**Background**
We build welding cells for job shops that make steel frames, racks and vehicle parts. They now weld by hand and want a six-axis arc welding robot arm, complete with wire feeder and torch. Our control cabinet, with six 200 V servo drives, and the welding source stand beside the arm and already exist.

**Goals**
- Carry 6 kg on the tool face, its centre of gravity up to 100 mm ahead of the face and 50 mm off its axis.
- Carry the wire feeder as well; allow 15 kg.
- Reach 1.5 m from the vertical turning axis to the tool face.
- Turn at least 300° on the base.
- Move at 180°/s or more on the three main axes, and 250°/s on the wrist axes.
- Return to a taught point within 0.1 mm.
- Weld with 1.2 mm wire at 350 A, 60% duty.
- Work through a 200 mm wide gap in a frame, up to 350 mm behind the wrist joint, without the torch's supply catching.

**Constraints**
- 400 arms a year.
- Works cost of €9,000 for the complete arm.
- At most 200 kg, so that our cell hoists can set it.
- The floor plates have four M16 anchors on a 260 mm square. The standing base with its connectors, without the cell's plugs, stays within 500 x 350 mm.
- Spatter, grinding dust and fume in an unheated shop.
- ISO 10218-1. If the control fails, the three main axes must be stopped mechanically from full speed, loaded and stretched.
- We are machine builders with our own machining and fitting shop. No single tool may cost more than €5,000, and assembly is by hand.

## Design

**What the stretched arm asks of the shoulder**

The case that sizes the shoulder is the arm straight out and level. I set 640 mm from J2 to J3, a 173 mm step up to the forearm axis, 682 mm along it to the wrist, and 100 mm to the tool face. With J2 standing 145 mm ahead of J1, the tool face reaches 145 + 640 + 704 + 100 = 1,589 mm.

My mass estimates give this moment about J2: lower arm 23 kg x 0.36 m, elbow with a full 15 kg feeder allowance 35 kg x 0.70 m, forearm 7 kg x 1.15 m, wrist 3 kg x 1.35 m, payload 6 kg x 1.54 m. That is about 54 kg m, or 530 N m; tipping the forearm down a little brings the feeder forward and adds about 10. Each further kilogram at the elbow costs about 7 N m.

**Where the torch cable runs**

The torch cable is 18 mm thick and bends on a radius of about 70 mm. Hung outside, a loop beside the forearm stands 75 + 70 = 145 mm from the centre once J4 rolls it over, and the gap allows 100 mm. So the cable runs inside: through J4, between the forearm's cheeks, and out through the tool flange.

This decides the front half of the arm. J4 needs an open bore, so its 400 W motor sits beside the axis and drives a large-bore strain wave reducer by belt. A motor on the axis would close the bore. The J5 and J6 motors could stand behind the elbow and drive through nested shafts, but those shafts would fill the same bore. They lie across the forearm's root instead, each with a belt under a side cover. J6 then turns the corner through a 44:26 bevel pair whose wheel is hollow.

The feeder rides on top of the elbow, behind J4. On the turret it would push wire across J2 and J3; here the torch cable is about 0.7 m long. It also partly balances the J4 drive about J3. Feeder and wire are at welding potential, so the feeder stands on 4 mm acetal plates with insulating bushes.

**Six drives**

The three main axes use cycloidal reducers with their own main bearings, for stiffness and low play. I count 80% efficiency here and 70% in the wrist.

- J1: the 2 kW motor gives 6.4 x 32.5 x 68/20 x 0.8 = 566 N m; the reducer limits this to 490. Gravity asks nothing here. The stretched arm's 590 J at 230°/s means about 73 kg m², so the 1,225 N m peak gives 17 rad/s².
- J2: 6.4 x 121 x 0.8 = 620 N m, rated 610, against 540. A 750 W motor would give 232.
- J3: 2.4 x 81 x 0.8 = 155 N m. Payload, forearm and wrist ask about 110, and the elbow with its feeder about 30 more, at worst with the forearm sloping down. A 400 W motor would give 84.
- J4: the reducer allows 39 N m; the payload on a square-bent wrist asks 6 x 9.81 x 0.2 = 12.
- J5: 0.32 x 80 x 18/16 x 0.7 = 20 N m against the same 12 and the wrist's own weight.
- J6: 6.5 N m, set by its reducer, against 6 x 9.81 x 0.05 = 3.

J5 and J6 each have their own 100 W motor, but of one type, with the same motor plate and pulleys. All six motors have brakes and multi-turn encoders.

**Getting eight lines through a turning waist**

Power, signals, welding current and gas must follow J1 through ±170°. A motor on the J1 axis would push them outside the base, so the motor stands on the turret, off the axis, and drives a hollow reducer. The lines rise through a steel tube with a 50 mm acetal liner.

The tube is only 124 mm long. Twisted over that length alone, the cables would see 170 / 0.124 = 1,370° per metre; robot cable takes 360. So each line first makes a slack loop round the base's floor. That leaves an estimated 0.73 to 1.14 m free, and 170 / 0.73 = 233° per metre at worst on average. Nothing may tie the lines at the tube's foot.

**Iron below, aluminium above**

At 400 a year and €5,000 a tool, die casting is out. Fully machined links would cost too much each. Sand casting suits the links: patterns cost far less than dies, and cores make the cable ways. It asks for draft, 3 mm of machining stock and even walls.

Base and turret are cast iron, because their mass does not load J2. The lower arm is ductile iron: its one-sided, bowed shape needs stiffness, and aluminium would need 2.4 times the section's inertia. In its closed middle, roughly 89 x 94 mm with 7 to 8 mm walls, the J2 peak of 1,800 N m gives about 30 MPa. The open pockets at both ends are weaker and must be proved by a load test. Elbow, forearm and wrist housing are A356. In iron, elbow and forearm would together use up the 70 N m that J2 has spare.

The feeder's bracket and box, the belt covers at J4 and the motor plates are laser-cut sheet, folded where needed, with no press tools. The forearm's side covers are cast. The tool flange, cable tube and lock nut are turned from C45, and the J1 pinion is hobbed. The bevel gears are bought as a lapped pair. Motors, reducers, bearings, feeder, collision sensor and torch neck are bought too.

The J1 output is held by nine M10 screws on a 120 mm circle. At 1,225 N m they need 1,225 / 0.06 / 9 / 0.15 = 15 kN each, and J2's 1,800 N m peak tilts them with 4 x 1,800 / (9 x 0.12) = 6.7 kN more; an M10 of class 8.8 gives about 28.

**Stopping a runaway arm**

For J1 I use a sacrificial S355 finger, 18 x 20 mm, on the base. It yields fully at 20 x 18² / 4 x 355 / 34 = 17 kN. I estimate that it hardens to about 27 kN and takes the 590 J run-in over some 25 mm of bending, after which it is renewed. A motor that still drives, at three times its rated torque and with no control to hold it to the reducer's peak, pushes on with 3 x 566 / 0.15 = 11 kN, some 280 J more, so the finger must be sized again for it, then tested. A stop stiff enough to survive would pass a far higher force into the castings. J2 and J3 meet polyurethane buffers 2° beyond each end of their range. By the masses above they arrive with about 300 and 110 J, far more than pads of 30 x 25 and 25 x 15 mm can soak up. Both axes need yielding steel stops like J1's, sized for that energy and for the arm's weight and the motor's torque, which push on while they bend, and the castings must be checked for their force. J4 to J6 have controller limits only.

**Building it and getting back in**

The turret takes its reducer, then the base, then the lined tube. The harness is laid from below with J1 at zero, and the sole plate closes the room. Motors, lower arm, elbow and forearm follow. The tool spindle is built on the bench. Wrist belts and plugs are reached under the side covers. The J4 cover is split at its cable sleeve, so it comes off with the feeder in place. J1 to J3 are mastered with a 6 mm pin, J4 to J6 by marks.

**Check against the brief**

- Payload and feeder: not shown yet. By estimated masses J2 uses about 540 of 610 N m and J3 about 140 of 155; heavier castings or cold grease can use up such a tenth, so the parts must be weighed and the drag measured in the cold.
- Reach: met, 1,589 mm against 1,500.
- Base rotation: met, 340° against 300°.
- Speed: the drive ratings give 200 to 296°/s on the main axes, against 180, and 294 to 427°/s on the wrist, against 250. Under load that is open: 180°/s takes 3,630 rpm at J2, whose 6.4 N m is rated at 3,000, so the torque curves must be checked. The motors must run at up to 5,100 rpm, at J4; each is ordered for the speed that its axis needs.
- Repeatability: to be tested.
- Welding at 350 A, 60%: the sockets, the feed-through and the torch neck are rated for 350 A or more, and the tip is for 1.2 mm wire; duty and heating of the leads to be tested.
- 200 mm gap: unrolled, the forearm fits, 150 mm wide over its covers. As it rolls, its corners come to about 99 mm from the J4 axis, so only 1 mm a side is left. Sand castings can vary by more, so the covers' edges must be drawn in further before it surely fits rolled. The torch cable's bow between the cheeks rises about to their upper edge; whether it catches there is to be tested.
- Mass: met, estimated at 165 kg against 200.
- Base: met; four 18 mm holes on 260 mm, and 430 x 296 mm overall, within 500 x 350.
- Spatter and dust: gaskets, seals and sealed cable entries are provided; to be tested, also in frost.
- ISO 10218-1 and the mechanical stops: not met. All three main axes have stops at both ends, but the buffers of J2 and J3 are too small; J1's stop must be sized again, and it and the new ones for J2 and J3 are to be tested.
- Volume and tool limit: served by sand patterns and laser-cut sheet. Whether each pattern stays under €5,000 isn't known until the foundry quotes.
- Cost: not costed; castings and bought parts must be priced against the €9,000. Sand castings, sheet without press tools and shared motors serve it.

Some weak spots stay open. Friction may concentrate twist in the thin encoder leads at one end of J1's travel, and the thick leads may bend too tightly over the tube's top at the other, so their least bend radius must be checked against the 31 mm high duct, and the first harness must be cycled over the whole range. Changing the harness means lifting the robot off its anchors. So that nobody reaches under a hanging arm, it is then bolted to a fixed stand, which goes out with every new harness: four legs of 60 x 60 x 5 mm square tube, 600 mm high, on a welded foot frame that takes the cell's own four anchors. Each leg has a 20 mm head plate, tapped M16 for the base. The plates stay 115 mm away from both centre lines of the foot, and so leave the sole open. The legs stand further out under them, 155 mm from both lines, so that the anchors at 130 mm can be tightened beside them. The stand isn't in the model yet. The torch cable is a wear part. The full ranges of J4 and J6 would twist it by 150 + 220 = 370° in 0.7 m, or 529° per metre against the 360 above. Torn, it could put welding current into the arm, so the controller holds the sum of both angles to 0.7 x 360 = 252° each way, which costs some wrist poses. That leaves nothing over for uneven twist, so the first torch cable must be cycled to this limit. The turret's sole ring may hold a casting void, so the first casting is sectioned there.

The model below does not have the yielding stops for J2 and J3 yet, nor J1's finger in its new size. No arm leaves us without them, or without the twist limit set in its controller.

design.py (build123d, millimetres) builds the pieces and their assembly, and ends with product, the parts list, where each made piece names the folder of its shop programs. Its other words: bodies: what moves as one, the first standing still; joins: how the copies of a body hold; joints: a tree, each at 0 in the pose drawn; couples: gears, screws, belts and cables; cables: drawn only; order: each copy with the way it comes from, and how far; show: about six seconds of the product at work; stands: false if it is held, hung or bolted down; mounted: what a wall, door or bench holds; yearly: how many are made in a year; spec: the ratings, loads, sizes and flows of such a product; drives: what moves each axis; tools: tool points with their payload; unit: two parts of one bought reducer or screw. Part 1 of 6:

FILE: design.py
"""Six-axis hollow-wrist arc welding robot, 6 kg, 1.5 m reach, with wire feeder and torch."""

import functools
import math
from bisect import bisect
from itertools import accumulate
from typing import NamedTuple

from build123d import *


# ---------------------------------------------------------------- outlines and machined features
# An outline is a list of arcs (centre x, centre y, radius), anticlockwise, joined by their tangents; a hollow arc has a negative radius.


def rounded(*corners):
    """The outline of an anticlockwise polygon with corners (x, y, radius)."""
    outline = []
    for k, (x, y, r) in enumerate(corners):
        before, after = corners[k - 1], corners[(k + 1) % len(corners)]
        a, b = Vector(y - before[1], before[0] - x).normalized(), Vector(after[1] - y, x - after[0]).normalized()
        r = math.copysign(r, a.cross(b).Z)
        centre = Vector(x, y) - (a + b) * (r / (1 + a.dot(b)))
        outline.append((centre.X, centre.Y, r))
    return outline


def rectangle(x0, x1, y0, y1, r):
    return [(x0 + r, y0 + r, r), (x1 - r, y0 + r, r), (x1 - r, y1 - r, r), (x0 + r, y1 - r, r)]


def square(side, r):
    return rectangle(-side / 2, side / 2, -side / 2, side / 2, r)


def disc(d, x=0, y=0):
    return [(x, y, d / 2)]


def slot(x, y, length, width):
    return [(x - (length - width) / 2, y, width / 2), (x + (length - width) / 2, y, width / 2)]


def polar(r, angle):
    return r * math.cos(math.radians(angle)), r * math.sin(math.radians(angle))


def circle_of(count, pcd, start=0):
    return [polar(pcd / 2, start + 360 * k / count) for k in range(count)]


def groups_of(start, *members):
    """Three like groups of screws, each member (pitch circle, angle from the group's middle)."""
    return [polar(pcd / 2, start + group + angle) for group in (0, 120, 240) for pcd, angle in members]


def grid(xs, ys):
    return [(x, y) for x in xs for y in ys]


def flipped(points):
    """Points or arcs as seen from the other side."""
    return [(p[0], -p[1], *p[2:]) for p in points[::-1]]


def swung(outline, angle, x=0, y=0):
    """Points or arcs turned about the origin, then moved."""
    c, s = polar(1, angle)
    return [(x + u * c - v * s, y + u * s + v * c, *rest) for u, v, *rest in outline]


def near_face(x, y, z):
    return Plane((x, y, z), (1, 0, 0), (0, -1, 0))


def far_face(x, y, z):
    return Plane((x, y, z), (1, 0, 0), (0, 1, 0))


def top_face(x, y, z):
    return Plane((x, y, z), (1, 0, 0), (0, 0, 1))


def under_face(x, y, z):
    return Plane((x, y, z), (1, 0, 0), (0, 0, -1))


def front_face(x, y, z):
    return Plane((x, y, z), (0, 1, 0), (1, 0, 0))


def rear_face(x, y, z):
    return Plane((x, y, z), (0, 1, 0), (-1, 0, 0))


def radial_face(r, angle, z):
    return Plane((*polar(r, angle), z), (0, 0, 1), (*polar(1, angle), 0))


COARSE = {3: 0.5, 4: 0.7, 5: 0.8, 6: 1.0, 8: 1.25, 10: 1.5, 12: 1.75}  # pitch of each metric thread
CLEARANCE = {3: 3.4, 4: 4.5, 5: 5.5, 6: 6.6, 8: 9, 10: 11}
HEAD = {3: (5.5, 2.5), 4: (7, 3), 5: (8.5, 4), 6: (10, 5), 8: (13, 6), 10: (16, 8), 12: (18, 10)}  # ISO 4762: head diameter and key


class Pocket(NamedTuple):
    """A milled face, recess or bore: all within the outline goes, from `over` above the face to `depth` below it."""
    face: Plane
    outline: list
    depth: float = 0
    over: float = 0
    lead: float = 0  # chamfer at the mouth of a bore


class Holes(NamedTuple):
    """Drilled holes, tapped if they have a pitch; `sink` is a counterbore's diameter and depth."""
    face: Plane
    at: list
    d: float
    depth: float
    pitch: float = 0
    through: bool = False
    sink: tuple = ()
    over: float = 0


def tapped(face, at, size, depth, through=False, pitch=0, **more):
    return Holes(face, at, size, depth, pitch or COARSE[size], through, **more)


def clear(face, at, size, depth, **more):
    return Holes(face, at, CLEARANCE[size], depth, through=True, **more)


class Leg(NamedTuple):
    """A bend and the flat after it; `grow` is how far the bend, the flat's start and its end stand beyond the floor's edge."""
    angle: float
    run: float
    grow: tuple = (0, 0, 0)
    cutouts: tuple = ()


class Tray(NamedTuple):
    """Folded sheet: a floor with legs on its +x, +y, -x and -y edges."""
    t: float
    radius: float
    length: float
    width: float
    sides: tuple
    cutouts: tuple = ()
    threads: tuple = ()


class Plate(NamedTuple):
    """Flat sheet, lying on z = 0; its cutouts are laser-cut, its holes drilled or tapped."""
    t: float
    outline: list
    cutouts: tuple = ()
    holes: tuple = ()


class Screws(NamedTuple):
    """Like screws whose heads bear `lift` above a face; `frame` places the link that has the face."""
    body: str
    size: int
    length: float
    frame: Location
    face: Plane
    at: list
    lift: float = 0
    finish: str = "blackened steel"
    standard: str = "ISO4762"


class Servo(NamedTuple):
    """AC servo motor with brake and encoder; its flange lies on z = 0 and its shaft points up."""
    frame: float
    pilot: float
    holes: list
    screw: int
    flange: float
    body: float
    cap: float
    shaft: float
    shaft_length: float
    plug: tuple
    key: float
    end_screw: int = 0


class Cycloidal(NamedTuple):
    """Two-stage cycloidal reducer; its case flange seats on z = 0 and its output looks up."""
    flange_d: float
    flange: float
    holes: list
    screw: int
    pilot_d: float
    pilot: float
    nose_d: float
    nose: float
    output_d: float
    output: float
    output_holes: list
    output_screw: int
    port: tuple
    bore: float


# ---------------------------------------------------------------- axes and pose
J2_OUT, J2_HIGH = 145, 338
ARM_LENGTH, ELBOW_OFFSET, FOREARM_LENGTH, FLANGE_OUT = 640, 173, 682, 100
ARM_LEAN, FOREARM_RISE, WRIST_BEND = 18, 13.5, 75  # degrees back from upright, above level, down from the forearm
GROUND = Location()
ARM = Pos(J2_OUT, 0, J2_HIGH) * Rot(0, -90 - ARM_LEAN, 0)  # x from J2 to J3
ELBOW = ARM * Pos(ARM_LENGTH, 0, 0) * Rot(0, 90 + ARM_LEAN - FOREARM_RISE, 0)  # on J3, x parallel to J4
FOREARM = ELBOW * Pos(0, 0, ELBOW_OFFSET)  # x along J4
WRIST = FOREARM * Pos(FOREARM_LENGTH, 0, 0) * Rot(0, WRIST_BEND, 0)  # x along J6
TOOL = WRIST * front_face(0, 0, 0).location  # z along J6

DRAFT = math.tan(math.radians(1.5))
STOCK = 3  # machining stock on the castings
GAP, FIT, WIDE_FIT = 0.3, 0.04, 0.1  # between the fixed and the turning parts of a bought unit; off a pilot's diameter; the same above 100 mm
PLUG, PLUG_PITCH, PLUG_LENGTH = 10, 1, 8  # grease ports, DIN 906 M10 x 1
J2_RANGE, J3_RANGE, OVERRUN = (-60, 155), (-95, 75), 2  # J2 from upright, J3 from the pose; a buffered stop lies just beyond each end
J2_BUFFER, J3_BUFFER, BUFFER_STUD = (30, 25, 8), (25, 15, 6), 8  # diameter, height and thread
BLANK_THREAD, BLANK_LENGTH = 16, 8  # spare cable entries, M16 x 1.5
GASKET_T, GASKET_GAP = 1, 0.8  # free and squeezed
RUBBER_GRIP, RING_PRESS = 0.2, 0.02  # on the diameter of a rubber press fit, and of a bearing ring that is pressed in
WITNESS = (3, 2)  # a pair of such holes lines up across a joint at its zero
MASTER_PIN = 6  # J1 to J3 are mastered with a pin through two reamed holes


def witness(face):
    return Holes(face, [(0, 0)], *WITNESS, over=1)


# ---------------------------------------------------------------- motors and reducers
BIG_SERVO = Servo(100, 95, circle_of(4, 115, 45), 8, 10, 120, 52, 19, 55, (26, 32), 6, 6)  # 2 kW, J1 and J2
J3_SERVO = Servo(80, 70, circle_of(4, 90, 45), 6, 8, 132, 26, 19, 35, (24, 36), 6, 6)  # 750 W
J4_SERVO = Servo(60, 50, circle_of(4, 70, 45), 5, 7, 98, 22, 14, 26, (16, 18), 5)  # 400 W
WRIST_SERVO = Servo(40, 30, circle_of(2, 46, 45), 4, 6, 76, 20, 8, 23, (), 3)  # 100 W
MOTOR_PILOT = 3
HYBRID_SOCKET, HYBRID_PLUG, HYBRID_OUTLET = (12, 5), (16, 18), (12, 13)  # a wrist motor's one socket, its plug, and the plug's outlet: place and reach
J1_RV = Cycloidal(222, 20, circle_of(8, 206, -2.5), 10, 190, 10, 186, 52, 150, 60, groups_of(0, (120, -24), (120, 0), (120, 24)), 10, polar(60, -60), 64)
J2_RV = Cycloidal(189, 16, circle_of(16, 174, 11.25), 8, 160, 27, 160, 31, 140, 37, groups_of(0, (116, -15), (116, 0), (116, 15), (88, -10.5), (88, 10.5)), 8, (-54, 0), 36)
J3_RV = Cycloidal(159, 12, circle_of(16, 145, 11.25), 6, 131, 28, 131, 28, 112, 34, groups_of(30, (80, -26), (80, 0), (80, 26)), 8, polar(36, 200), 34)
RV_THREAD, RING_SETBACK, INPUT_GEAR_NOSE, CENTRE_GEAR_HUB = 19, 5, 25, (76, 2)
J1_RATIO, J2_RATIO, J3_RATIO, J4_RATIO, J5_RATIO, J6_RATIO = 32.5, 121, 81, 50, 80, 30  # of the reducers alone
O_RING_CORD, O_RING_GROOVE = 2, (2.7, 1.55)  # the groove's width and depth
MOTOR_RING_CORD, MOTOR_RING_GROOVE = 1.5, (2.1, 1.15)  # round the pilot of a motor that closes a grease room
PORT_D, PORT_RING_BORE = 8, 13  # the grease way through a reducer's output


def motor_recess(face, motor):
    """The O-ring's recess in a motor's seat, and the pilot's bore under it."""
    wide, deep = MOTOR_RING_GROOVE
    return Pocket(face, disc(motor.pilot + 2 * wide), deep), Pocket(face.offset(-deep), disc(motor.pilot), MOTOR_PILOT + 1 - deep, lead=0.3)


# ---------------------------------------------------------------- base
FOOT, FOOT_HIGH, FOOT_PAD, FOOT_WAIST, FOOT_ARCH = 148, 22, 54, 8, (42, 10, 130)  # the arch: half its width, its height, its back
ANCHOR_SQUARE, ANCHOR_D = 260, 18
BASE_R, BASE_HIGH, BASE_WALL = 127, 130, 8
BASE_REAR, BASE_NECK, BASE_SHOULDER = -165, 98, (-130, -62, 114)
BASE_FLOOR, PEDESTAL_R, PEDESTAL_TOP, PEDESTAL_UNDER = (46, 56), 86, 62, 44
TUNNEL_HALF, TUNNEL_HIGH, SILL = 80, 117, (-151, 11)  # the sill's inner face and top
TUNNEL_LIP = 8  # the radius of the drum's edge, under which the harness slides
GALLERY_Z, GALLERY_RIB, GALLERY_ANGLE, GALLERY_MOUTH = 51, 20, 60, 125.5  # leads the J1 grease outlet out through the drum's far side
SOLE = rounded((126, -60, 9), (126, 60, 9), (60, 126, 9), (-50, 126, 9), (-161, 94, 9), (-161, -94, 9), (-50, -126, 9), (60, -126, 9))
SOLE_T, SOLE_DEEP, SOLE_SCREWS = 1.5, 4.2, [(x, side * y) for x, y in ((119, 56), (56, 119), (-48, 119), (-154, 88)) for side in (1, -1)]
J1_SEAT = 118
J1_TUBE_D, J1_TUBE_BORE, J1_TUBE_TOP, J1_TUBE_FLANGE = 60, 54, 163, (88, 5)
J1_TUBE_SCREWS = circle_of(4, 76, 45)
BOX_POSTS = grid((-89, 89), (25, 110))
J1_STOP_X, J1_STOP_T, J1_STOP_FOOT, J1_STOP_FINGER, J1_STOP_SCREWS = -150, 20, (48, 16), (18, 147), [(0, -36), (0, 36)]  # half the foot and its height; the finger's width and top
J1_LEDGE, J1_LEDGE_HALF, J1_LEDGE_FRONT, J1_STOP_PAD = (70, 88), 54, -136, (20, 14, 3)
J1_PIN_AT = polar(128, 128)
J1_LINER_BORE, J1_LINER_FLANGE, J1_LINER_OVER, J1_LINER_BARB = 50, (66, 3), 2.5, (0.6, 0.3)  # the barb's height and land
J1_LINER_PLAY, J1_TUBE_EDGE = 0.5, 0.2  # end play for the liner to shrink in the cold; the broken edge that its barb catches on
EARTH_AT, EARTH_WASHER = (-89, 86), (6.4, 11, 0.7)  # on bare iron
BASE_FRAME_Z, BASE_FRAME, FRAME_T = 46, rectangle(-97, 97, -14, 14, 4), 12  # clamps the harness where it enters the tunnel
BASE_FRAME_SCREWS = [(-89, 0), (89, 0)]
FOOT_OUTLINE = rounded(*[(x * c - y * s, x * s + y * c, r) for c, s in ((1, 0), (0, 1), (-1, 0), (0, -1)) for x, y, r in (
    (FOOT, -FOOT, 10), (FOOT, FOOT_PAD - FOOT, 5), (FOOT - FOOT_WAIST, FOOT_PAD + FOOT_WAIST - FOOT, 5),
    (FOOT - FOOT_WAIST, FOOT - FOOT_PAD - FOOT_WAIST, 5), (FOOT, FOOT - FOOT_PAD, 5))])
BASE_SOLE = Pocket(under_face(0, 0, 0), square(400, 10), over=STOCK + 1)
BASE_DOWELS = Holes(top_face(0, 0, FOOT_HIGH), [(126, 78), (-78, 126)], 8, FOOT_HIGH + STOCK, through=True)  # locate the foot on its plate
BASE_ANCHORS = Holes(top_face(0, 0, FOOT_HIGH), grid(*[(-ANCHOR_SQUARE / 2, ANCHOR_SQUARE / 2)] * 2), ANCHOR_D, FOOT_HIGH, through=True, sink=(30, 2))
PEDESTAL_BACK = Pocket(under_face(0, 0, PEDESTAL_UNDER), disc(144), over=STOCK + 1)
J1_TUBE_BORE_SEAT = Pocket(under_face(0, 0, PEDESTAL_UNDER), disc(J1_TUBE_D), PEDESTAL_TOP - PEDESTAL_UNDER + STOCK, lead=0.5)
J1_OUTPUT_HOLES = clear(under_face(0, 0, PEDESTAL_UNDER), J1_RV.output_holes, J1_RV.output_screw, PEDESTAL_TOP - PEDESTAL_UNDER + STOCK)
J1_TUBE_HOLES = tapped(under_face(0, 0, PEDESTAL_UNDER), J1_TUBE_SCREWS, 5, 9)
SOLE_RECESS = Pocket(BASE_SOLE.face, [(x, y, r + 0.5) for x, y, r in SOLE], SOLE_DEEP)
SOLE_HOLES = tapped(under_face(0, 0, SOLE_DEEP), SOLE_SCREWS, 4, 8)
J1_DRAIN = tapped(radial_face(GALLERY_MOUTH, GALLERY_ANGLE, GALLERY_Z), [(0, 0)], PLUG, 10, pitch=PLUG_PITCH, over=1)
J1_GALLERY = Holes(J1_DRAIN.face, [(0, 0)], PORT_D, GALLERY_MOUTH - math.hypot(*J1_RV.port) + 2)
J1_PORT = Holes(top_face(0, 0, J1_SEAT - J1_RV.output), flipped([J1_RV.port]), PORT_D, J1_SEAT - J1_RV.output - GALLERY_Z)
PEDESTAL_FACE = Pocket(top_face(0, 0, PEDESTAL_TOP), disc(2 * PEDESTAL_R + 6), over=STOCK + 1)
J1_OUTPUT_SEAT = Pocket(top_face(0, 0, PEDESTAL_TOP), disc(J1_RV.output_d), PEDESTAL_TOP - J1_SEAT + J1_RV.output, lead=0.5)
J1_STOP_SEAT = Pocket(top_face(J1_STOP_X, 0, J1_LEDGE[1]), rectangle(-26, J1_STOP_T / 2 + 2, -J1_LEDGE_HALF + 1, J1_LEDGE_HALF - 1, 8), over=STOCK)
J1_STOP_HOLES = tapped(J1_STOP_SEAT.face, J1_STOP_SCREWS, 10, J1_LEDGE[1] - J1_LEDGE[0], True)
BASE_PIN_HOLE = Holes(top_face(0, 0, BASE_HIGH), [J1_PIN_AT], MASTER_PIN, 12)
ZERO_PLATE_R, ZERO_PLATE_ANGLE, ZERO_PLATE = 143, 222, (26, 12, 0.8)
ZERO_PLATE_SCREWS = [(-8, 0), (8, 0)]
ZERO_PLATE_HOLES = tapped(Plane((*polar(ZERO_PLATE_R, ZERO_PLATE_ANGLE), BASE_HIGH), (*polar(1, ZERO_PLATE_ANGLE + 90), 0), (0, 0, 1)), ZERO_PLATE_SCREWS, 3, 9)
BASE_REAR_FACE = Pocket(rear_face(BASE_REAR, 0, 0), rectangle(-130, 130, -160, 30, 10), over=STOCK + 5)
BASE_REAR_HOLES = tapped(rear_face(BASE_REAR, 0, 0), flipped([*BOX_POSTS, EARTH_AT, *swung(BASE_FRAME_SCREWS, 0, 0, BASE_FRAME_Z)]), 6, 13)
BASE_SIDE_HOLES = tapped(near_face(-92, -BASE_SHOULDER[2], 0), [(0, 47), (0, 81)], 5, 10, over=2)  # for a cable bracket
BASE_FRONT_HOLES = [Holes(radial_face(126, angle, 32), [(0, 0)], 4, 4, over=1) for angle in (2, 11)]

# ---------------------------------------------------------------- turret
TURRET_RIM_R, TURRET_RIM = 135, (132.5, 148)
TURRET_BOSS_R, DRUM_R, DRUM_TOP, DRUM_EDGE = 113, 119, 204, 21
DUCT_R, DUCT = 110, (163, 194)  # the harness's room
J1_MODULE, J1_PINION_TEETH, J1_WHEEL_TEETH, BACKLASH = 2, 20, 68, 0.05
J1_GEAR_Z, J1_GEAR_ROOM = (138, 150), (150, 153)  # the room's diameter and top
J1_MOTOR_ANGLE, J1_MOTOR_Z = 155, 202
J1_MOTOR_AT = polar(J1_MODULE * (J1_PINION_TEETH + J1_WHEEL_TEETH) / 2, J1_MOTOR_ANGLE)
J1_SEAL = (J1_TUBE_D, 80, 7)
MOTOR_PAD, MOTOR_PAD_FAR = rectangle(-134, -24, 142, 208, 6), 92
CABLE_BLOCK, CABLE_FACE = rectangle(-134, -42, 142, 208, 6), -104
CABLE_PLATE_AT, CABLE_PLATE, CABLE_WINDOW = (-88, 178), (84, 54, 5), rectangle(-122, -58, 162, 194, 8)
CABLE_PLATE_SCREWS = grid((-36, 36), (-21, 21))
CONDUIT_D, CONDUIT_BORE, CONDUIT_THREAD, CONDUIT_AT, CONDUIT_FACE = 28.5, 23, 32, (54, 227), -78  # nominal size 23
FRAME_BLOCK, FRAME_FACE, TURRET_FRAME_AT = rectangle(-34, 88, 155, 201, 8), 120, (13, 178)  # the J1 and J2 leads leave here
TURRET_FRAME, TURRET_FRAME_SCREWS, TURRET_WINDOW = rectangle(-42, 42, -19, 19, 4), [(-37, 0), (37, 0)], rectangle(-29, 29, -14, 14, 8)  # the motors' plugs pass the window
FRAME_HOLLOW, FRAME_WALL = rectangle(36, 77, 165, 190, 6), 16  # the block is cored from the duct, up to the wall that holds its threads
COUPLING_CLIP_AT, COUPLING_TILT = (72, 180), 35  # the screw of the clip that holds the wire conduit's end
WEB_NEAR, WEB_FAR, FIN_THICK, GUSSET_FAR = 44, 8, 16, 58
SHOULDER_R, SHOULDER_NEAR, J2_SEAT, J2_MOTOR_Y = 105, -47, -21, 47
J2_LUGS, J2_LUG_WIDE, J2_BUFFER_Y, J2_ANVIL_FACE = ((62, 88), (88, -74)), 34, -63, -79  # where the arm's lugs meet the rear and the front buffer, in the arm's frame
J2_STOP_ANGLES = (90 - J2_RANGE[0] + OVERRUN, 90 - J2_RANGE[1] - OVERRUN)
J2_PIN_AT = (96, -45)  # in the arm's frame; the holes line up with the arm upright
J1_STOP_WAY = (136, 149)  # the turret clears the J1 stop outside this radius and under this height


def j2_anvil(lug, angle):
    """The outline of the block that a J2 buffer stands on, and the face that it is screwed into."""
    (x, z), way = lug, math.copysign(1, lug[1])
    seat = z + way * J2_BUFFER[1]
    low, high = sorted((seat + way * J2_BUFFER_Y * DRAFT, seat + way * 26))
    (u, v), (du, dv) = swung([(x, seat)], angle, J2_OUT, J2_HIGH)[0], polar(-way, angle + 90)
    return swung(rectangle(x - J2_LUG_WIDE / 2 - 2, x + J2_LUG_WIDE / 2 + 2, low, high, 4), angle, J2_OUT, J2_HIGH), Plane((u, J2_BUFFER_Y, v), (dv, 0, -du), (du, -DRAFT, dv))


J2_ANVILS, J2_BUFFER_FACES = zip(*map(j2_anvil, J2_LUGS, J2_STOP_ANGLES))
SHOULDER = [(J2_OUT, J2_HIGH, SHOULDER_R), (J2_OUT - 4, J2_HIGH + 22, SHOULDER_R)]
WEB = rounded((-88, 190, 4), (90, 190, 4), (90, 142, 4), (138, 142, 4), (222, 282, 4), (60, 308, 4), (-88, 233, 4))
GUSSET = rounded((40, 142, 4), (138, 142, 4), (222, 282, 4), (40, 282, 4))
WEB_HOLLOW = rounded((50, 165, 8), (139, 165, 8), (178, 230, 8), (50, 230, 8))
J1_LUG, J1_LUG_HALF = rounded((120, 134, 2), (156, 134, 2), (156, 148, 2), (149, 168, 2), (120, 168, 2)), 10
TURRET_SOLE = Pocket(under_face(0, 0, J1_SEAT), disc(2 * TURRET_BOSS_R + 6), over=STOCK + 5)
J1_CASE_SEAT = Pocket(under_face(0, 0, J1_SEAT), disc(J1_RV.pilot_d), J1_RV.pilot + 1, lead=1)
J1_SEAL_SEAT = Pocket(under_face(0, 0, J1_GEAR_ROOM[1]), disc(J1_SEAL[1]), J1_SEAL[2] + 0.3, lead=0.5)
J1_TUBE_WAY = Pocket(under_face(0, 0, J1_GEAR_ROOM[1]), disc(J1_TUBE_D + 3), DUCT[0] - J1_GEAR_ROOM[1] + 1)
J1_CASE_HOLES = tapped(under_face(0, 0, J1_SEAT), J1_RV.holes, J1_RV.screw, 18)
TURRET_FIXTURE_HOLES = Holes(top_face(0, 0, TURRET_RIM[1]), [polar(127, 35), polar(127, 112)], 6, TURRET_RIM[1] - TURRET_RIM[0], through=True)  # hold the casting on the mill
TURRET_PIN_HOLE = TURRET_FIXTURE_HOLES._replace(at=[J1_PIN_AT], d=MASTER_PIN)
J1_MARK = witness(radial_face(TURRET_RIM_R, ZERO_PLATE_ANGLE, 138.5))
LIFTING_HOLES = tapped(top_face(J2_OUT - 4, -14, 457), [(-28, 0), (28, 0)], 12, 21, sink=(30, 0.5), over=8)  # for two eyebolts DIN 580 M12
J1_MOTOR_SEAT = Pocket(top_face(*J1_MOTOR_AT, J1_MOTOR_Z), square(BIG_SERVO.frame + 12, 10), over=8)
J1_RING_SEAT, J1_MOTOR_PILOT = motor_recess(J1_MOTOR_SEAT.face, BIG_SERVO)
J1_PINION_WAY = Pocket(J1_MOTOR_SEAT.face, disc(48), J1_MOTOR_Z - J1_GEAR_Z[0] + 2)
J1_MOTOR_HOLES = tapped(J1_MOTOR_SEAT.face, BIG_SERVO.holes, BIG_SERVO.screw, 17)
SHOULDER_FACE = Pocket(near_face(J2_OUT, SHOULDER_NEAR, J2_HIGH), [(x - J2_OUT, z - J2_HIGH, r + 2) for x, z, r in SHOULDER], over=STOCK + 1)
J2_FLANGE_ROOM = Pocket(SHOULDER_FACE.face, disc(J2_RV.flange_d + 3), J2_SEAT - SHOULDER_NEAR, lead=1)
J2_CASE_SEAT = Pocket(near_face(J2_OUT, J2_SEAT, J2_HIGH), disc(J2_RV.pilot_d), J2_RV.pilot + 1, lead=1)
J2_CASE_HOLES = tapped(J2_CASE_SEAT.face, J2_RV.holes, J2_RV.screw, 16)
J2_BUFFER_SEATS = [tapped(face, [(0, 0)], J2_BUFFER[2], BUFFER_STUD + 2, over=1) for face in J2_BUFFER_FACES]
SHOULDER_PIN_HOLE = Holes(SHOULDER_FACE.face, swung([J2_PIN_AT], 90), MASTER_PIN, WEB_FAR - SHOULDER_NEAR, through=True)
CABLE_PLATE_SEAT = Pocket(near_face(CABLE_PLATE_AT[0], CABLE_FACE, CABLE_PLATE_AT[1]), rectangle(-56, 50, -29, 40, 10), over=12)
CABLE_PLATE_HOLES = tapped(CABLE_PLATE_SEAT.face, CABLE_PLATE_SCREWS, 4, 8.5)
CONDUIT_HOLE = tapped(near_face(0, CONDUIT_FACE, 0), [CONDUIT_AT], CONDUIT_THREAD, 10, True, 1.5, sink=(43, 1), over=6)
J2_MOTOR_SEAT = Pocket(far_face(J2_OUT, J2_MOTOR_Y, J2_HIGH), disc(163), over=STOCK + 1)
J2_RING_SEAT, J2_MOTOR_PILOT = motor_recess(J2_MOTOR_SEAT.face, BIG_SERVO)
J2_MOTOR_HOLES = tapped(J2_MOTOR_SEAT.face, BIG_SERVO.holes, BIG_SERVO.screw, 17)
J2_GREASE_ROOM = (130, 18)  # diameter and floor
J2_DRAIN = tapped(J2_MOTOR_SEAT.face, [(0, 58)], PLUG, J2_MOTOR_Y - J2_GREASE_ROOM[1], True, PLUG_PITCH)
TURRET_FRAME_HOLES = tapped(far_face(TURRET_FRAME_AT[0], FRAME_FACE, TURRET_FRAME_AT[1]), TURRET_FRAME_SCREWS, 4, 9)
COUPLING_CLIP_HOLE = tapped(far_face(0, FRAME_FACE, 0), flipped([COUPLING_CLIP_AT]), 5, 10)
J1_FILLER = tapped(far_face(J1_MOTOR_AT[0], MOTOR_PAD_FAR, 170), [(0, 0)], PLUG, MOTOR_PAD_FAR - J1_MOTOR_AT[1] - 21, True, PLUG_PITCH)

# ---------------------------------------------------------------- lower arm
ARM_ROWS = [  # along the arm, outer face, inner face, half depth: it bows outward to let the forearm pass
    (-92, -121, -57, 92), (25, -129, -59, 89), (70, -151, -70, 76), (122, -172, -83, 63), (170, -182, -94, 55), (240, -188, -99, 50), (330, -188, -99, 47),
    (420, -186, -96, 47), (480, -178, -90, 48), (530, -162, -81, 51), (580, -136, -66, 57), (620, -115, -58, 63), (705, -107, -57, 65)]
ARM_FULLNESS, ARM_WALL = 7, 7
ARM_FACE, SKIRT_FACE, ARM_FLOOR, OUTPUT_FACE = -54, -48, -80, -58
ARM_ENDS = ((0, 94, 77, SKIRT_FACE), (ARM_LENGTH, 60, 53, ARM_FACE))  # place, radius of the boss, radius of the pocket, the boss's face
LOWER_WINDOW = [(0, 0, 77), (112, -29, 9), (114, 0, 9), (112, 29, 9)]
UPPER_WINDOW = [(ARM_LENGTH, 0, 53), (524, 23, 8), (522, 0, 8), (524, -23, 8)]
J2_LUG_Y, J3_LUG_R, J3_LUG_END, J3_LUG_HALF, J3_BUFFER_Y = (-92, -49.5), (87, 115), -31, 11, -44  # the stop lugs
J3_PIN_R, J3_PIN_TURN = 93, -45  # the holes line up with the forearm raised 45 degrees from square to the arm
ARM_PAD, ARM_PAD_HIGH = rectangle(-38, -7, -103, -70, 3), 94
CLAMPS_AT, CLAMP_SCREW_Z = ((172, -180), (318, -186), (460, -179)), 20  # along the arm, seat
J2_SKIRT_FACE = Pocket(far_face(0, SKIRT_FACE, 0), disc(196), over=STOCK + 4)
J2_ARM_FACE = Pocket(far_face(0, ARM_FACE, 0), disc(J2_RV.nose_d + 4), over=SKIRT_FACE - ARM_FACE)
J3_ARM_FACE = Pocket(far_face(ARM_LENGTH, ARM_FACE, 0), disc(130), over=STOCK + 4)
J2_OUTPUT_SEAT = Pocket(J2_ARM_FACE.face, disc(J2_RV.output_d), ARM_FACE - OUTPUT_FACE, lead=0.5)
J3_OUTPUT_SEAT = Pocket(J3_ARM_FACE.face, disc(J3_RV.output_d), ARM_FACE - OUTPUT_FACE, lead=0.5)
J2_OUTPUT_HOLES = clear(near_face(0, ARM_FLOOR, 0), J2_RV.output_holes, J2_RV.output_screw, OUTPUT_FACE - ARM_FLOOR, sink=(14, 2))
J3_OUTPUT_HOLES = clear(near_face(ARM_LENGTH, ARM_FLOOR, 0), J3_RV.output_holes, J3_RV.output_screw, OUTPUT_FACE - ARM_FLOOR, sink=(14, 7))
J2_FILLER = tapped(far_face(0, OUTPUT_FACE, 0), flipped([J2_RV.port]), PLUG, OUTPUT_FACE - ARM_FLOOR, True, PLUG_PITCH)
J3_FILLER = tapped(far_face(ARM_LENGTH, OUTPUT_FACE, 0), flipped([J3_RV.port]), PLUG, OUTPUT_FACE - ARM_FLOOR, True, PLUG_PITCH)
CLAMP_SEATS = [Pocket(near_face(x, y, CLAMP_SCREW_Z), [(0, 0, 8), (0, 44, 8)], over=8) for x, y in CLAMPS_AT]
CLAMP_HOLES = [tapped(seat.face, [(0, 0)], 5, 10, True) for seat in CLAMP_SEATS]
J3_BUFFER_HOLE = tapped(top_face(ARM_LENGTH - sum(J3_LUG_R) / 2, J3_BUFFER_Y, J3_LUG_HALF), [(0, 0)], J3_BUFFER[2], 2 * J3_LUG_HALF, True)
ARM_PIN_HOLES = [Holes(far_face(x, y, z), [(0, 0)], MASTER_PIN, 9) for x, y, z in ((J2_PIN_AT[0], J2_LUG_Y[1], J2_PIN_AT[1]), (ARM_LENGTH - J3_PIN_R, J3_LUG_END, 0))]
ARM_EARTH_HOLE = tapped(J2_OUTPUT_HOLES.face, [(2, 26)], 6, 13, sink=(14, 0.5))  # its seat is left bare

# ---------------------------------------------------------------- elbow
NECK_HALF, ELBOW_RING_R, J3_SEAT, J3_MOTOR_Y = 28, 84, -24, 32
SHELF_TOP, SHELF_SCREWS = 108, grid((-52, 48), (-16, 16))
J3_ARM_ANGLE, J3_ANVIL_LONG, J3_ANVIL_FACE = ARM_LEAN - FOREARM_RISE - 90, (26, 62), -55  # the arm's direction as seen from the elbow; the rear block and the front rib that its buffers meet
J3_ANVIL_AT = J3_LUG_HALF + J3_BUFFER[1] + J3_BUFFER_Y * DRAFT
J3_STOP_ANGLES = (J3_ARM_ANGLE + J3_RANGE[0] - OVERRUN, J3_ARM_ANGLE + J3_RANGE[1] + OVERRUN)
J3_ANVILS = [swung(rectangle(*J3_LUG_R, *sorted((way * J3_ANVIL_AT, way * (J3_ANVIL_AT + long))), 4), angle) for way, long, angle in zip((-1, 1), J3_ANVIL_LONG, J3_STOP_ANGLES)]
NECK = [(0, 0, ELBOW_RING_R), (381, -290, -380), (269, 82, 8), (269, 150, 8), (168, 150, 8), (140, 112, -20), (102, 112, -20), (72, 105, 7), (-64, 105, 7), (-108, 51, 8), (-109, 36, 8)]
NECK_PANEL, NECK_PANEL_DEEP = rounded((94, -16, 9), (232, 78, 9), (104, 78, 9), (80, 56, 9)), 8
BARREL_R, BARREL_REAR, BARREL_FRONT = 71, 156, 278
ZERO_PAD, ZERO_PAD_HIGH = (11, 14), 74  # a pair of pads across the J4 seam that line up at zero
NECK_BLEND = [(0, 0, BARREL_R - 2), (-44, -75, -17), (-22, -84, 4), (22, -84, 4), (44, -75, -17)]  # across the J4 axis
BARREL_PAD, BARREL_PAD_HALF = rectangle(199, 237, ELBOW_OFFSET + 50, ELBOW_OFFSET + 79, 4), 22
JUNCTION, JUNCTION_FACE, JUNCTION_COVER_HIGH = rectangle(163, 250, 86, 208, 12), -82, 18
JUNCTION_SCREWS = grid((169, 244), (99, 195))
JUNCTION_ROOMS = ((rectangle(176, 238, 94, 200, 7), -62), (rectangle(179, 235, 96, 118, 7), -20))  # outline and floor
JUNCTION_INLET = (196, 114)
TRUNK_SOCKET_AT, TRUNK_SOCKET, TRUNK_SOCKET_SCREWS, TRUNK_PLUG = (208, 160), (56, 24, 31, 4), [(-14, 31.5), (14, 31.5)], (24, 24, 22, 8)  # width, length, height, and foot or nose
BELT_PITCH, BELT_WIDTH, BELT_BACK, BELT_LAND = 5, 9, 1.17, 0.57  # HTD 5M
BELT_TOOTH = [(0.58, 1.94), (1.07, 1.61), (1.42, 0.97), (1.5, 0)]
GROOVE_WIDE, GROOVE_DEEP = 3.2, 2.2
J4_TEETH, J5_TEETH, J6_TEETH = (54, 26, 85), (18, 16, 120), (18, 16, 144)  # driven pulley, motor pulley, belt


def pitch_radius(teeth):
    return teeth * BELT_PITCH / math.tau


def belt_span(teeth):
    """The distance between the pulleys that the belt's length gives."""
    big, small = pitch_radius(teeth[0]), pitch_radius(teeth[1])
    free = teeth[2] * BELT_PITCH - math.pi * (big + small)
    return (free + math.sqrt(free**2 - 8 * (big - small) ** 2)) / 4


J4_MOTOR_Y, J4_MOTOR_X = belt_span(J4_TEETH), 186
J4_SEAT, J4_WALL, J4_CASE_D, J4_CASE_SCREWS = 228, 12, 104, circle_of(12, 92, 15)
J4_FLANGE_D, J4_FLANGE, J4_OUTPUT_SCREWS, J4_SPIGOT_D = 128, 12, circle_of(12, 116, 15), 96
J4_INPUT_D, J4_INPUT_END, J4_BORE, J4_PULLEY_SCREWS = 76, 204, 56, circle_of(6, 67)
BELT_CASE = [(0, 0, 66), (144, -38, 14), (144, 38, 14)]  # across the J4 axis
BELT_ROOM = [(0, 0, 54), (140, -36, 10), (140, 36, 10)]
BELT_COVER_T, BELT_COVER_SCREWS = 6, [polar(60, 150), polar(60, 210), polar(60, 255), (75, 54), (75, -54), (154, 0)]
J4_PLATE, J4_PLATE_SLOTS, J4_PLATE_T = rectangle(-34, 34, -43, 43, 5), grid((-20, 20), (-37, 37)), 5
J4_BELT_X, J4_PULLEY_END, J4_PULLEY_WIDE, J4_PULLEY_HUB, J4_PULLEY_RECESS = 167.5, 160, 14, 80, 2
SLEEVE_D, SLEEVE_BORE, SLEEVE_FLANGE, SLEEVE_LENGTH, SLEEVE_SCREWS = 54, 50, (78, 4), 132, circle_of(4, 67, 45)
J3_FLANGE_SEAT = Pocket(near_face(0, J3_SEAT, 0), disc(J3_RV.flange_d + 14), over=NECK_HALF + J3_SEAT + 1)
J3_CASE_SEAT = Pocket(J3_FLANGE_SEAT.face, disc(J3_RV.pilot_d), J3_RV.pilot + 1, lead=1)
J3_CASE_HOLES = tapped(J3_FLANGE_SEAT.face, J3_RV.holes, J3_RV.screw, 16)
ELBOW_PIN_HOLE = Holes(near_face(0, -NECK_HALF, 0), swung([(0, -J3_PIN_R)], J3_PIN_TURN), MASTER_PIN, 2 * NECK_HALF, through=True)
NECK_HOLE = Holes(ELBOW_PIN_HOLE.face, [(106, -3)], 4, 12)
BARREL_MARK = witness(near_face(BARREL_FRONT - ZERO_PAD[0] / 2, -ZERO_PAD_HIGH, ELBOW_OFFSET))
JUNCTION_SEAT = Pocket(near_face(0, JUNCTION_FACE, 0), [(x, z, r + 3) for x, z, r in JUNCTION], over=STOCK + 1)
JUNCTION_HOLES = tapped(JUNCTION_SEAT.face, JUNCTION_SCREWS, 4, 9)
JUNCTION_OUTLET = tapped(rear_face(160, -56, 105), [(0, 0)], BLANK_THREAD, 24, True, 1.5, sink=(24, 3.5))
TRUNK_SOCKET_HOLES = tapped(near_face(TRUNK_SOCKET_AT[0], JUNCTION_ROOMS[0][1], TRUNK_SOCKET_AT[1]), TRUNK_SOCKET_SCREWS, 4, 7)
INLET_HOLE = tapped(top_face(0, 0, JUNCTION_COVER_HIGH), [JUNCTION_INLET], CONDUIT_THREAD, 8, True, 1.5)
J3_MOTOR_SEAT = Pocket(far_face(0, J3_MOTOR_Y, 0), disc(140), over=STOCK + 1)
J3_RING_SEAT, J3_MOTOR_PILOT = motor_recess(J3_MOTOR_SEAT.face, J3_SERVO)
J3_MOTOR_HOLES = tapped(J3_MOTOR_SEAT.face, J3_SERVO.holes, J3_SERVO.screw, 14)
J3_GREASE_ROOM = (108, 12)  # diameter and floor
J3_DRAIN = tapped(J3_MOTOR_SEAT.face, [(0, 48)], PLUG, J3_MOTOR_Y - J3_GREASE_ROOM[1], True, PLUG_PITCH)
LEAD_WAYS = Holes(near_face(0, JUNCTION_ROOMS[1][1], 104), [(194.5, 0), (221.5, 0)], 25, 120, through=True, over=62)  # for the leads to the far side
LEAD_LANES = [(-5, 4, 8), (5, 4, 8), (-4.5, -5.5, 6), (4.5, -5.5, 6)]  # place and diameter of the four leads in each
BARREL_FACE = Pocket(front_face(BARREL_FRONT, 0, ELBOW_OFFSET), disc(2 * BARREL_R + 12), over=STOCK + 3)
J4_FLANGE_ROOM = Pocket(BARREL_FACE.face, disc(J4_FLANGE_D + 3), 19, lead=0.5)
J4_CASE_SEAT = Pocket(BARREL_FACE.face.offset(-J4_FLANGE_ROOM.depth), disc(J4_CASE_D), BARREL_FRONT - J4_FLANGE_ROOM.depth - J4_SEAT, lead=1)
J4_INPUT_WAY = Pocket(front_face(J4_SEAT, 0, ELBOW_OFFSET), disc(J4_INPUT_D + 4), J4_WALL + STOCK + 1)
J4_CASE_HOLES = clear(front_face(J4_SEAT, 0, ELBOW_OFFSET), J4_CASE_SCREWS, 5, J4_WALL + STOCK)
BELT_CASE_FACE = Pocket(rear_face(BARREL_REAR, 0, ELBOW_OFFSET), [(0, 0, BARREL_R + 4), (144, -38, 18), (144, 38, 18)], over=STOCK + 6)
BELT_CASE_DRAIN = Pocket(BELT_CASE_FACE.face, rectangle(-50, 50, 43, 78, 1), 0.5, over=BELT_CASE_FACE.over)  # cored
J4_WALL_BACK = Pocket(rear_face(J4_SEAT - J4_WALL, 0, ELBOW_OFFSET), disc(104), over=STOCK + 1)
J4_PLATE_SEAT = Pocket(rear_face(J4_MOTOR_X, J4_MOTOR_Y, ELBOW_OFFSET), rectangle(-44, 38, -45.5, 45.5, 7), over=STOCK)
J4_MOTOR_WINDOW = Pocket(J4_PLATE_SEAT.face, rectangle(-35, 34, -32, 32, 7), 16)
J4_PLATE_HOLES = tapped(J4_PLATE_SEAT.face, J4_PLATE_SLOTS, 4, 15, True)
BELT_COVER_HOLES = tapped(BELT_CASE_FACE.face, BELT_COVER_SCREWS, 4, 11)
SHELF_FACE = Pocket(top_face(0, 0, SHELF_TOP), rectangle(-84, 88, -40, 40, 10), over=STOCK + 3)
SHELF_HOLES = tapped(SHELF_FACE.face, SHELF_SCREWS, 8, 17)

# ---------------------------------------------------------------- forearm
ROOT_FACE, ROOT_R, FOREARM_HALF, COVER_HIGH = BARREL_FRONT + 1, 70, 56, 18
CHEEK_R, CHEEK_INNER, CHEEK_BOSS, CROTCH = 45, 43.5, 40, 490
FOREARM_SIDE = [(330, -29, 12), (385, 43, 80), (520, -127, -120), (590, -104, -90), (FOREARM_LENGTH, 0, CHEEK_R), (332, 59, 14)]
COVER_SCREWS = [(376, 65), (485, 57), (594, 47), (FOREARM_LENGTH + 26, 36), (FOREARM_LENGTH + 24, -37), (595, -14), (488, -5), (381, -31), (324, -16), (324, 40)]
FOREARM_WALL, COVER_BOSS_R, BELT_FLOOR, MOTOR_ROOM_HALF, PLATE_BOSS = 5, 5.5, 48, 42, 36
WRIST_MOTOR_Y, WRIST_MOTOR_Z, WRIST_PLATE_T, WRIST_BELT_Y = 45, 37, 4, 61.2
J5_MOTOR_X, J6_MOTOR_X = (FOREARM_LENGTH - math.sqrt(belt_span(teeth) ** 2 - WRIST_MOTOR_Z**2) for teeth in (J5_TEETH, J6_TEETH))
WRIST_PLATE, WRIST_PLATE_SLOTS = rounded((-36, -16, 4), (-10, -35, 4), (10, -35, 4), (36, -16, 4), (36, 21, 4), (-36, 21, 4)), [(-29, -4), (29, -4), (0, -29)]  # clear of the belt's runs
J5_SEAT, J5_CASE_D, J5_FLANGE_D, J5_CASE_SCREWS = 48, 68, 80, circle_of(8, 74, 11)

SUPPORT_BEARING, SUPPORT_SEAT, SUPPORT_FLOAT = (60, 78, 10), 42, 0.3  # the outer ring floats: the J5 reducer locates the wrist
ROOT_BACK = Pocket(rear_face(ROOT_FACE, 0, 0), disc(2 * ROOT_R + 14), over=STOCK + 3)
ROOT_SEAT = Pocket(ROOT_BACK.face, disc(J4_SPIGOT_D), 3.5, lead=0.5)
ROOT_HOLES = tapped(ROOT_BACK.face, J4_OUTPUT_SCREWS, 5, 12)
NEAR_RIM = Pocket(near_face(0, -FOREARM_HALF, 0), rectangle(313, 760, -70, 100, 10), over=STOCK + 1)
FAR_RIM = Pocket(far_face(0, FOREARM_HALF, 0), flipped(NEAR_RIM.outline), over=STOCK + 1)
NEAR_COVER_HOLES = tapped(NEAR_RIM.face, COVER_SCREWS, 4, 8.5)
FAR_COVER_HOLES = tapped(FAR_RIM.face, flipped(COVER_SCREWS), 4, 8.5)
PLATE_ROOM = rounded((-39, -18, 5.5), (-12, -37, 5.5), (12, -37, 5.5), (39, -18, 5.5), (39, 22, 5.5), (-39, 22, 5.5))
J5_PLATE_SEAT = Pocket(near_face(J5_MOTOR_X, -WRIST_MOTOR_Y, WRIST_MOTOR_Z), PLATE_ROOM, over=FOREARM_HALF - WRIST_MOTOR_Y)
J6_PLATE_SEAT = Pocket(far_face(J6_MOTOR_X, WRIST_MOTOR_Y, WRIST_MOTOR_Z), flipped(PLATE_ROOM), over=FOREARM_HALF - WRIST_MOTOR_Y)
J5_PLATE_HOLES = tapped(J5_PLATE_SEAT.face, WRIST_PLATE_SLOTS, 4, WRIST_MOTOR_Y - PLATE_BOSS, True)
J6_PLATE_HOLES = tapped(J6_PLATE_SEAT.face, flipped(WRIST_PLATE_SLOTS), 4, WRIST_MOTOR_Y - PLATE_BOSS, True)
MOTOR_WINDOW, PLUG_WINDOW = rectangle(-23.5, 23.5, -21.5, 21.5, 5.5), rectangle(-23.5, 23.5, -41, 21.5, 5.5)  # at a motor's flange; at its encoder, where the plug is reached
NEAR_WINDOWS, FAR_WINDOWS = ([Pocket(face(x, side * BELT_FLOOR, WRIST_MOTOR_Z), window, BELT_FLOOR - MOTOR_ROOM_HALF + 1, over=FOREARM_HALF - BELT_FLOOR) for x, window in zip((J5_MOTOR_X, J6_MOTOR_X), windows)]
                             for face, side, windows in ((near_face, -1, (MOTOR_WINDOW, PLUG_WINDOW)), (far_face, 1, (flipped(PLUG_WINDOW), MOTOR_WINDOW))))
GUIDE_D, GUIDE_BORE, GUIDE_RUN, GUIDE_Z, GUIDE_SLOPE = 25, 22, (-184, 6), 8.5, 6  # the tube that walls the torch cable off from the drives
GUIDE = Plane(Pos(CROTCH, 0, GUIDE_Z) * Rot(0, -GUIDE_SLOPE, 0) * front_face(0, 0, 0).location)
CROTCH_HOLE, SEAL_LENGTH, CAST_GRIP = 32, 12, 1.2  # the last is on the diameter of a rubber bush in a cored hole
LEAD_SEAL_GRIP, ROOT_SEAL_GRIP = 1.4, 2.5  # on the diameter: each is squeezed by a tenth
ROOT_SEAL_X, WRIST_LEAD_D, WRIST_LANES = 311, 8, [(15, 11), (-15, 11)]
J4_MARK, J5_MARK = witness(near_face(ROOT_FACE + ZERO_PAD[0] / 2, -ZERO_PAD_HIGH, 0)), witness(top_face(FOREARM_LENGTH, -47, CHEEK_R))
CHEEK_DIMPLE = disc(6, 552, 12)  # inside the far cheek; cored, as no drill reaches it
J5_FLANGE_ROOM = Pocket(near_face(FOREARM_LENGTH, -FOREARM_HALF, 0), disc(J5_FLANGE_D + 1), FOREARM_HALF - J5_SEAT)
J5_CASE_SEAT = Pocket(near_face(FOREARM_LENGTH, -J5_SEAT, 0), disc(J5_CASE_D), J5_SEAT - CHEEK_BOSS + 1, lead=0.3)
J5_CASE_HOLES = tapped(J5_CASE_SEAT.face, J5_CASE_SCREWS, 3, J5_SEAT - CHEEK_BOSS, True)
SUPPORT_BORE = Pocket(far_face(FOREARM_LENGTH, FOREARM_HALF, 0), disc(SUPPORT_BEARING[1]), FOREARM_HALF - SUPPORT_SEAT + SUPPORT_FLOAT, lead=0.5)
SUPPORT_WAY = Pocket(far_face(FOREARM_LENGTH, SUPPORT_SEAT, 0), disc(73), SUPPORT_SEAT - CHEEK_BOSS + 1)
COVER_EDGE, COVER_WALL, COVER_SEAT = (8, 7), 4, 7  # height at which the slope begins and how far it draws in; wall; height of the screw seats

# ---------------------------------------------------------------- wrist and torch
WRIST_SECTION, WRIST_TOP, WRIST_FRONT = square(84, 22), 8, 66
EAR_R, EAR_INNER, EAR_OUTER, EAR_SEAT, EAR_SEAT_D = 37, 25.5, 38.5, 37, 60
NEAR_EAR_SCREWS, FAR_EAR_SCREWS = ([polar(26, angle) for angle in range(60, 301, step)] for step in (30, 60))
EAR_CAP_R, EAR_CAP_T, EAR_CAP_SCREWS = 34, 3, [polar(25, 150), polar(25, 210)]
BEVEL_MODULE, BEVEL_PINION_TEETH, BEVEL_WHEEL_TEETH, BEVEL_FACE = 1.5, 26, 44, 7
BEVEL_BACKLASH = 0.01  # off each gear of the lapped pair; the shim is picked from 0.3 to 0.7 for under 0.03 of play
BEVEL_SHIM, BEVEL_SET_Z, BEVEL_SET_ANGLES = (32, 0.5), 41, (90, 210, 330)
BEVEL_PINION_SEAT, BEVEL_PINION_SCREWS, BEVEL_HUB = 35, circle_of(4, 18, 45), (54, 64, 29)  # hub: bore, outside, where it begins
PINION_DOWEL, PINION_DOWELS, PINION_FLOOR = (3, 10), circle_of(2, 18), 27.4
PINION_DOWEL_PRESS, PINION_DOWEL_IN = 0.02, 4  # the h8 pins are tight in the pinion, and slide this far into the reducer's H7 holes
WHEEL_KEY, WHEEL_KEY_ANGLE, WHEEL_KEY_DEPTHS = (5, 16), 270, (3, 2.3)  # DIN 6885 A, and its depth in shaft and hub
J6_NUT_THREAD, J6_NUT_D, J6_NUT_AT, J6_NUT_RELIEF = (58, 1.5), 68, 50, (55.6, 2.65)  # the nut clamps the bearing's inner ring, and the wheel's thrust bears on it
TAIL_SEAL, BEVEL_FLOOR = (45, 52, 4), 13.5
J6_BEARING, J6_BEARING_AT, J6_SEAL = (60, 76, 8), 60, (65, 75, 6)
WRIST_CAP_GAP = 0.3  # the cap stands off the housing, so that its screws clamp the bearing's outer ring
WRIST_CAP_T, WRIST_CAP_SCREWS = 11, grid((-31, 31), (-31, 31))
FLANGE_BORE, FLANGE_SPIGOT, FLANGE_D, FLANGE_SCREWS = 45, (55, 3), 74, circle_of(6, 63)
FLANGE_TAIL_D, FLANGE_TAIL_BORE, FLANGE_BORE_STEP = TAIL_SEAL[0], 41, (48, 52)
TORCH_DOWEL, FLANGE_DOWEL_AT, TORCH_DOWEL_HOLE_DEEP = (4, 20), [polar(31.5, 30)], 8  # one pin clocks adapter and sensor to the flange
DIAMOND_PLAY, DIAMOND_LAND, DIAMOND_FLANK = 0.03, 1, 30  # the torch's pins are diamond pins: play of the head, width of its lands, angle of its flanks
DIAMOND_SHANK, DIAMOND_PRESS = 5, 0.02  # the r6 shank is tight in its H7 hole
DIAMOND_COLLAR, DIAMOND_SEAT = (5.5, 2), (6, 2.1)  # the collar lies in a counterbore, under the piece that the pin clocks
WRIST_PULLEY_Y, WRIST_PULLEY_WIDE, WRIST_PULLEY_SCREWS, INPUT_SPIGOT = 55, 11.4, circle_of(3, 14), 6
PULLEY_FLANGE_D, PULLEY_FLANGE_T = 32, (1, 0.8)  # the turned flange and the screwed one
WRIST_INPUT_D, WRIST_UNIT_END, WRIST_UNIT_SEAT, J5_FLANGE_T, J6_OUTPUT_D = 30, 54, 50.5, 4, 40
WRIST_FACE = Pocket(front_face(WRIST_FRONT, 0, 0), square(96, 22), over=STOCK + 1)
J6_BEARING_SEAT = Pocket(WRIST_FACE.face, disc(J6_BEARING[1]), WRIST_FRONT - J6_BEARING_AT, lead=0.5)
BEVEL_ROOM = Pocket(WRIST_FACE.face, disc(70), WRIST_FRONT - BEVEL_FLOOR)
TAIL_SEAL_SEAT = Pocket(front_face(BEVEL_FLOOR, 0, 0), disc(TAIL_SEAL[1]), TAIL_SEAL[2], lead=0.3)
FLANGE_TAIL_WAY = Pocket(TAIL_SEAL_SEAT.face, disc(FLANGE_TAIL_D + 1), 9)
WRIST_PORTS = [tapped(face, [(0, 0)], 6, 7, True, over=1) for face in (near_face(53, -41.7, 0), under_face(27, 0, -41.2))]  # grease filler and outlet
EAR_MARK = witness(top_face(0, -32, EAR_R))
EAR_GAP = Pocket(rear_face(WRIST_TOP, 0, 0), rectangle(-EAR_INNER, EAR_INNER, -56, 56, 8), over=WRIST_TOP + EAR_R + 1)
WRIST_CAP_HOLES = tapped(WRIST_FACE.face, WRIST_CAP_SCREWS, 4, 11)
NEAR_EAR, FAR_EAR = (Pocket(face(0, side * EAR_OUTER, 0), disc(2 * CHEEK_R + 4), over=5) for face, side in ((near_face, -1), (far_face, 1)))
NEAR_EAR_SEAT, FAR_EAR_SEAT = (Pocket(ear.face, disc(EAR_SEAT_D), EAR_OUTER - EAR_SEAT, lead=0.3) for ear in (NEAR_EAR, FAR_EAR))
NEAR_EAR_HOLES, FAR_EAR_HOLES = (tapped(ear.face.offset(EAR_SEAT - EAR_OUTER), screws, 3, 7.5) for ear, screws in ((NEAR_EAR, NEAR_EAR_SCREWS), (FAR_EAR, FAR_EAR_SCREWS)))
PINION_ROOM = Pocket(far_face(0, EAR_SEAT, 0), disc(43), EAR_SEAT - PINION_FLOOR)
EAR_CAP_HOLES = clear(PINION_ROOM.face, EAR_CAP_SCREWS, 3, EAR_SEAT - EAR_INNER + 3, sink=(6, 4.5))
WRIST_CAP_BORE = 72
WRIST_CAP_FACE = top_face(0, 0, WRIST_FRONT + WRIST_CAP_T)
WRIST_CAP_SEATS = clear(WRIST_CAP_FACE, WRIST_CAP_SCREWS, 4, WRIST_CAP_T, sink=(7.5, 4.5))
SEAL_SEAT = Pocket(WRIST_CAP_FACE, disc(J6_SEAL[1]), J6_SEAL[2], lead=0.5)
WRIST_CAP_WAY = Pocket(WRIST_CAP_FACE, disc(WRIST_CAP_BORE), WRIST_CAP_T + 0.5)
WRIST_CAP_BACK = WRIST_FRONT + WRIST_CAP_GAP
WRIST_CAP_RECESS = Pocket(under_face(0, 0, WRIST_CAP_BACK), disc(J6_BEARING[1]), J6_BEARING_AT + J6_BEARING[2] - WRIST_CAP_BACK, lead=0.3)
FLANGE_HOLES = tapped(top_face(0, 0, FLANGE_OUT), FLANGE_SCREWS, 4, 10)
FLANGE_DOWEL_HOLE = Holes(FLANGE_HOLES.face, FLANGE_DOWEL_AT, TORCH_DOWEL[0], TORCH_DOWEL_HOLE_DEEP, sink=DIAMOND_SEAT)
WHEEL_KEY_SEAT = Pocket(radial_face(BEVEL_HUB[0] / 2, WHEEL_KEY_ANGLE, BEVEL_SET_Z), slot(0, 0, WHEEL_KEY[1], WHEEL_KEY[0]), WHEEL_KEY_DEPTHS[0])
J6_NUT_HOLES = [Holes(radial_face(J6_NUT_D / 2, angle, (J6_NUT_AT + J6_BEARING_AT) / 2), [(0, 0)], 4, 2) for angle in range(0, 360, 90)]  # for a hook spanner
J6_MARK_Z = 84
CAP_MARK, FLANGE_MARK = witness(radial_face(42, 90, WRIST_FRONT + WRIST_CAP_T / 2)), witness(radial_face(FLANGE_D / 2, 90, J6_MARK_Z))
FLANGE_DIMPLES = [Holes(radial_face((BEVEL_HUB[0] - FIT) / 2, angle, BEVEL_SET_Z), [(0, 0)], 4.2, 0.2, over=1) for angle in BEVEL_SET_ANGLES]  # for the bevel wheel's cone points
ADAPTER_D, ADAPTER, ADAPTER_SOCKET, ADAPTER_SCREWS = 84, (79, 118), (72, 9), range(30, 360, 60)
ADAPTER_HOLES = clear(top_face(0, 0, ADAPTER[1] - ADAPTER_SOCKET[1]), FLANGE_SCREWS, 4, ADAPTER[1] - ADAPTER_SOCKET[1] - FLANGE_OUT, sink=(7.5, 5))
ADAPTER_DOWEL_HOLE = Holes(ADAPTER_HOLES.face, FLANGE_DOWEL_AT, TORCH_DOWEL[0], ADAPTER_HOLES.depth, through=True)
ADAPTER_WINDOW = Holes(radial_face(ADAPTER_D / 2, 90, J6_MARK_Z), [(0, 0)], 5, 5, through=True)  # shows the flange's mark
SENSOR_SET_Z, SENSOR_GROOVE, SENSOR_DRAW = 114, 1.5, 0.3  # the cone points bear on one flank of a vee groove, and so draw the sensor home
ADAPTER_SET_HOLES = [tapped(radial_face(ADAPTER_D / 2, angle, SENSOR_SET_Z), [(0, 0)], 4, 6.5, True) for angle in ADAPTER_SCREWS]
SENSOR_D, SENSOR_END, SENSOR_BORE, SENSOR_WALL = 80, 186, 46, 12
HOLDER_COLLAR, HOLDER_CONE, HOLDER_END, NECK_D = (48, 201), (42, 26), 242, 16
HOLDER_REAR, HOLDER_PILOT, HOLDER_BORE, HOLDER_SCREWS, HOLDER_DOWEL_AT = 168, 28, 12, circle_of(4, 37, 45), [(18.5, 0)]
NECK_SHOULDER, NECK_SPIGOT, NECK_REAR, NECK_KEY = 187, 10, 161, (3, 18)  # the shoulder sets the neck's depth, and a pin in its slot its angle
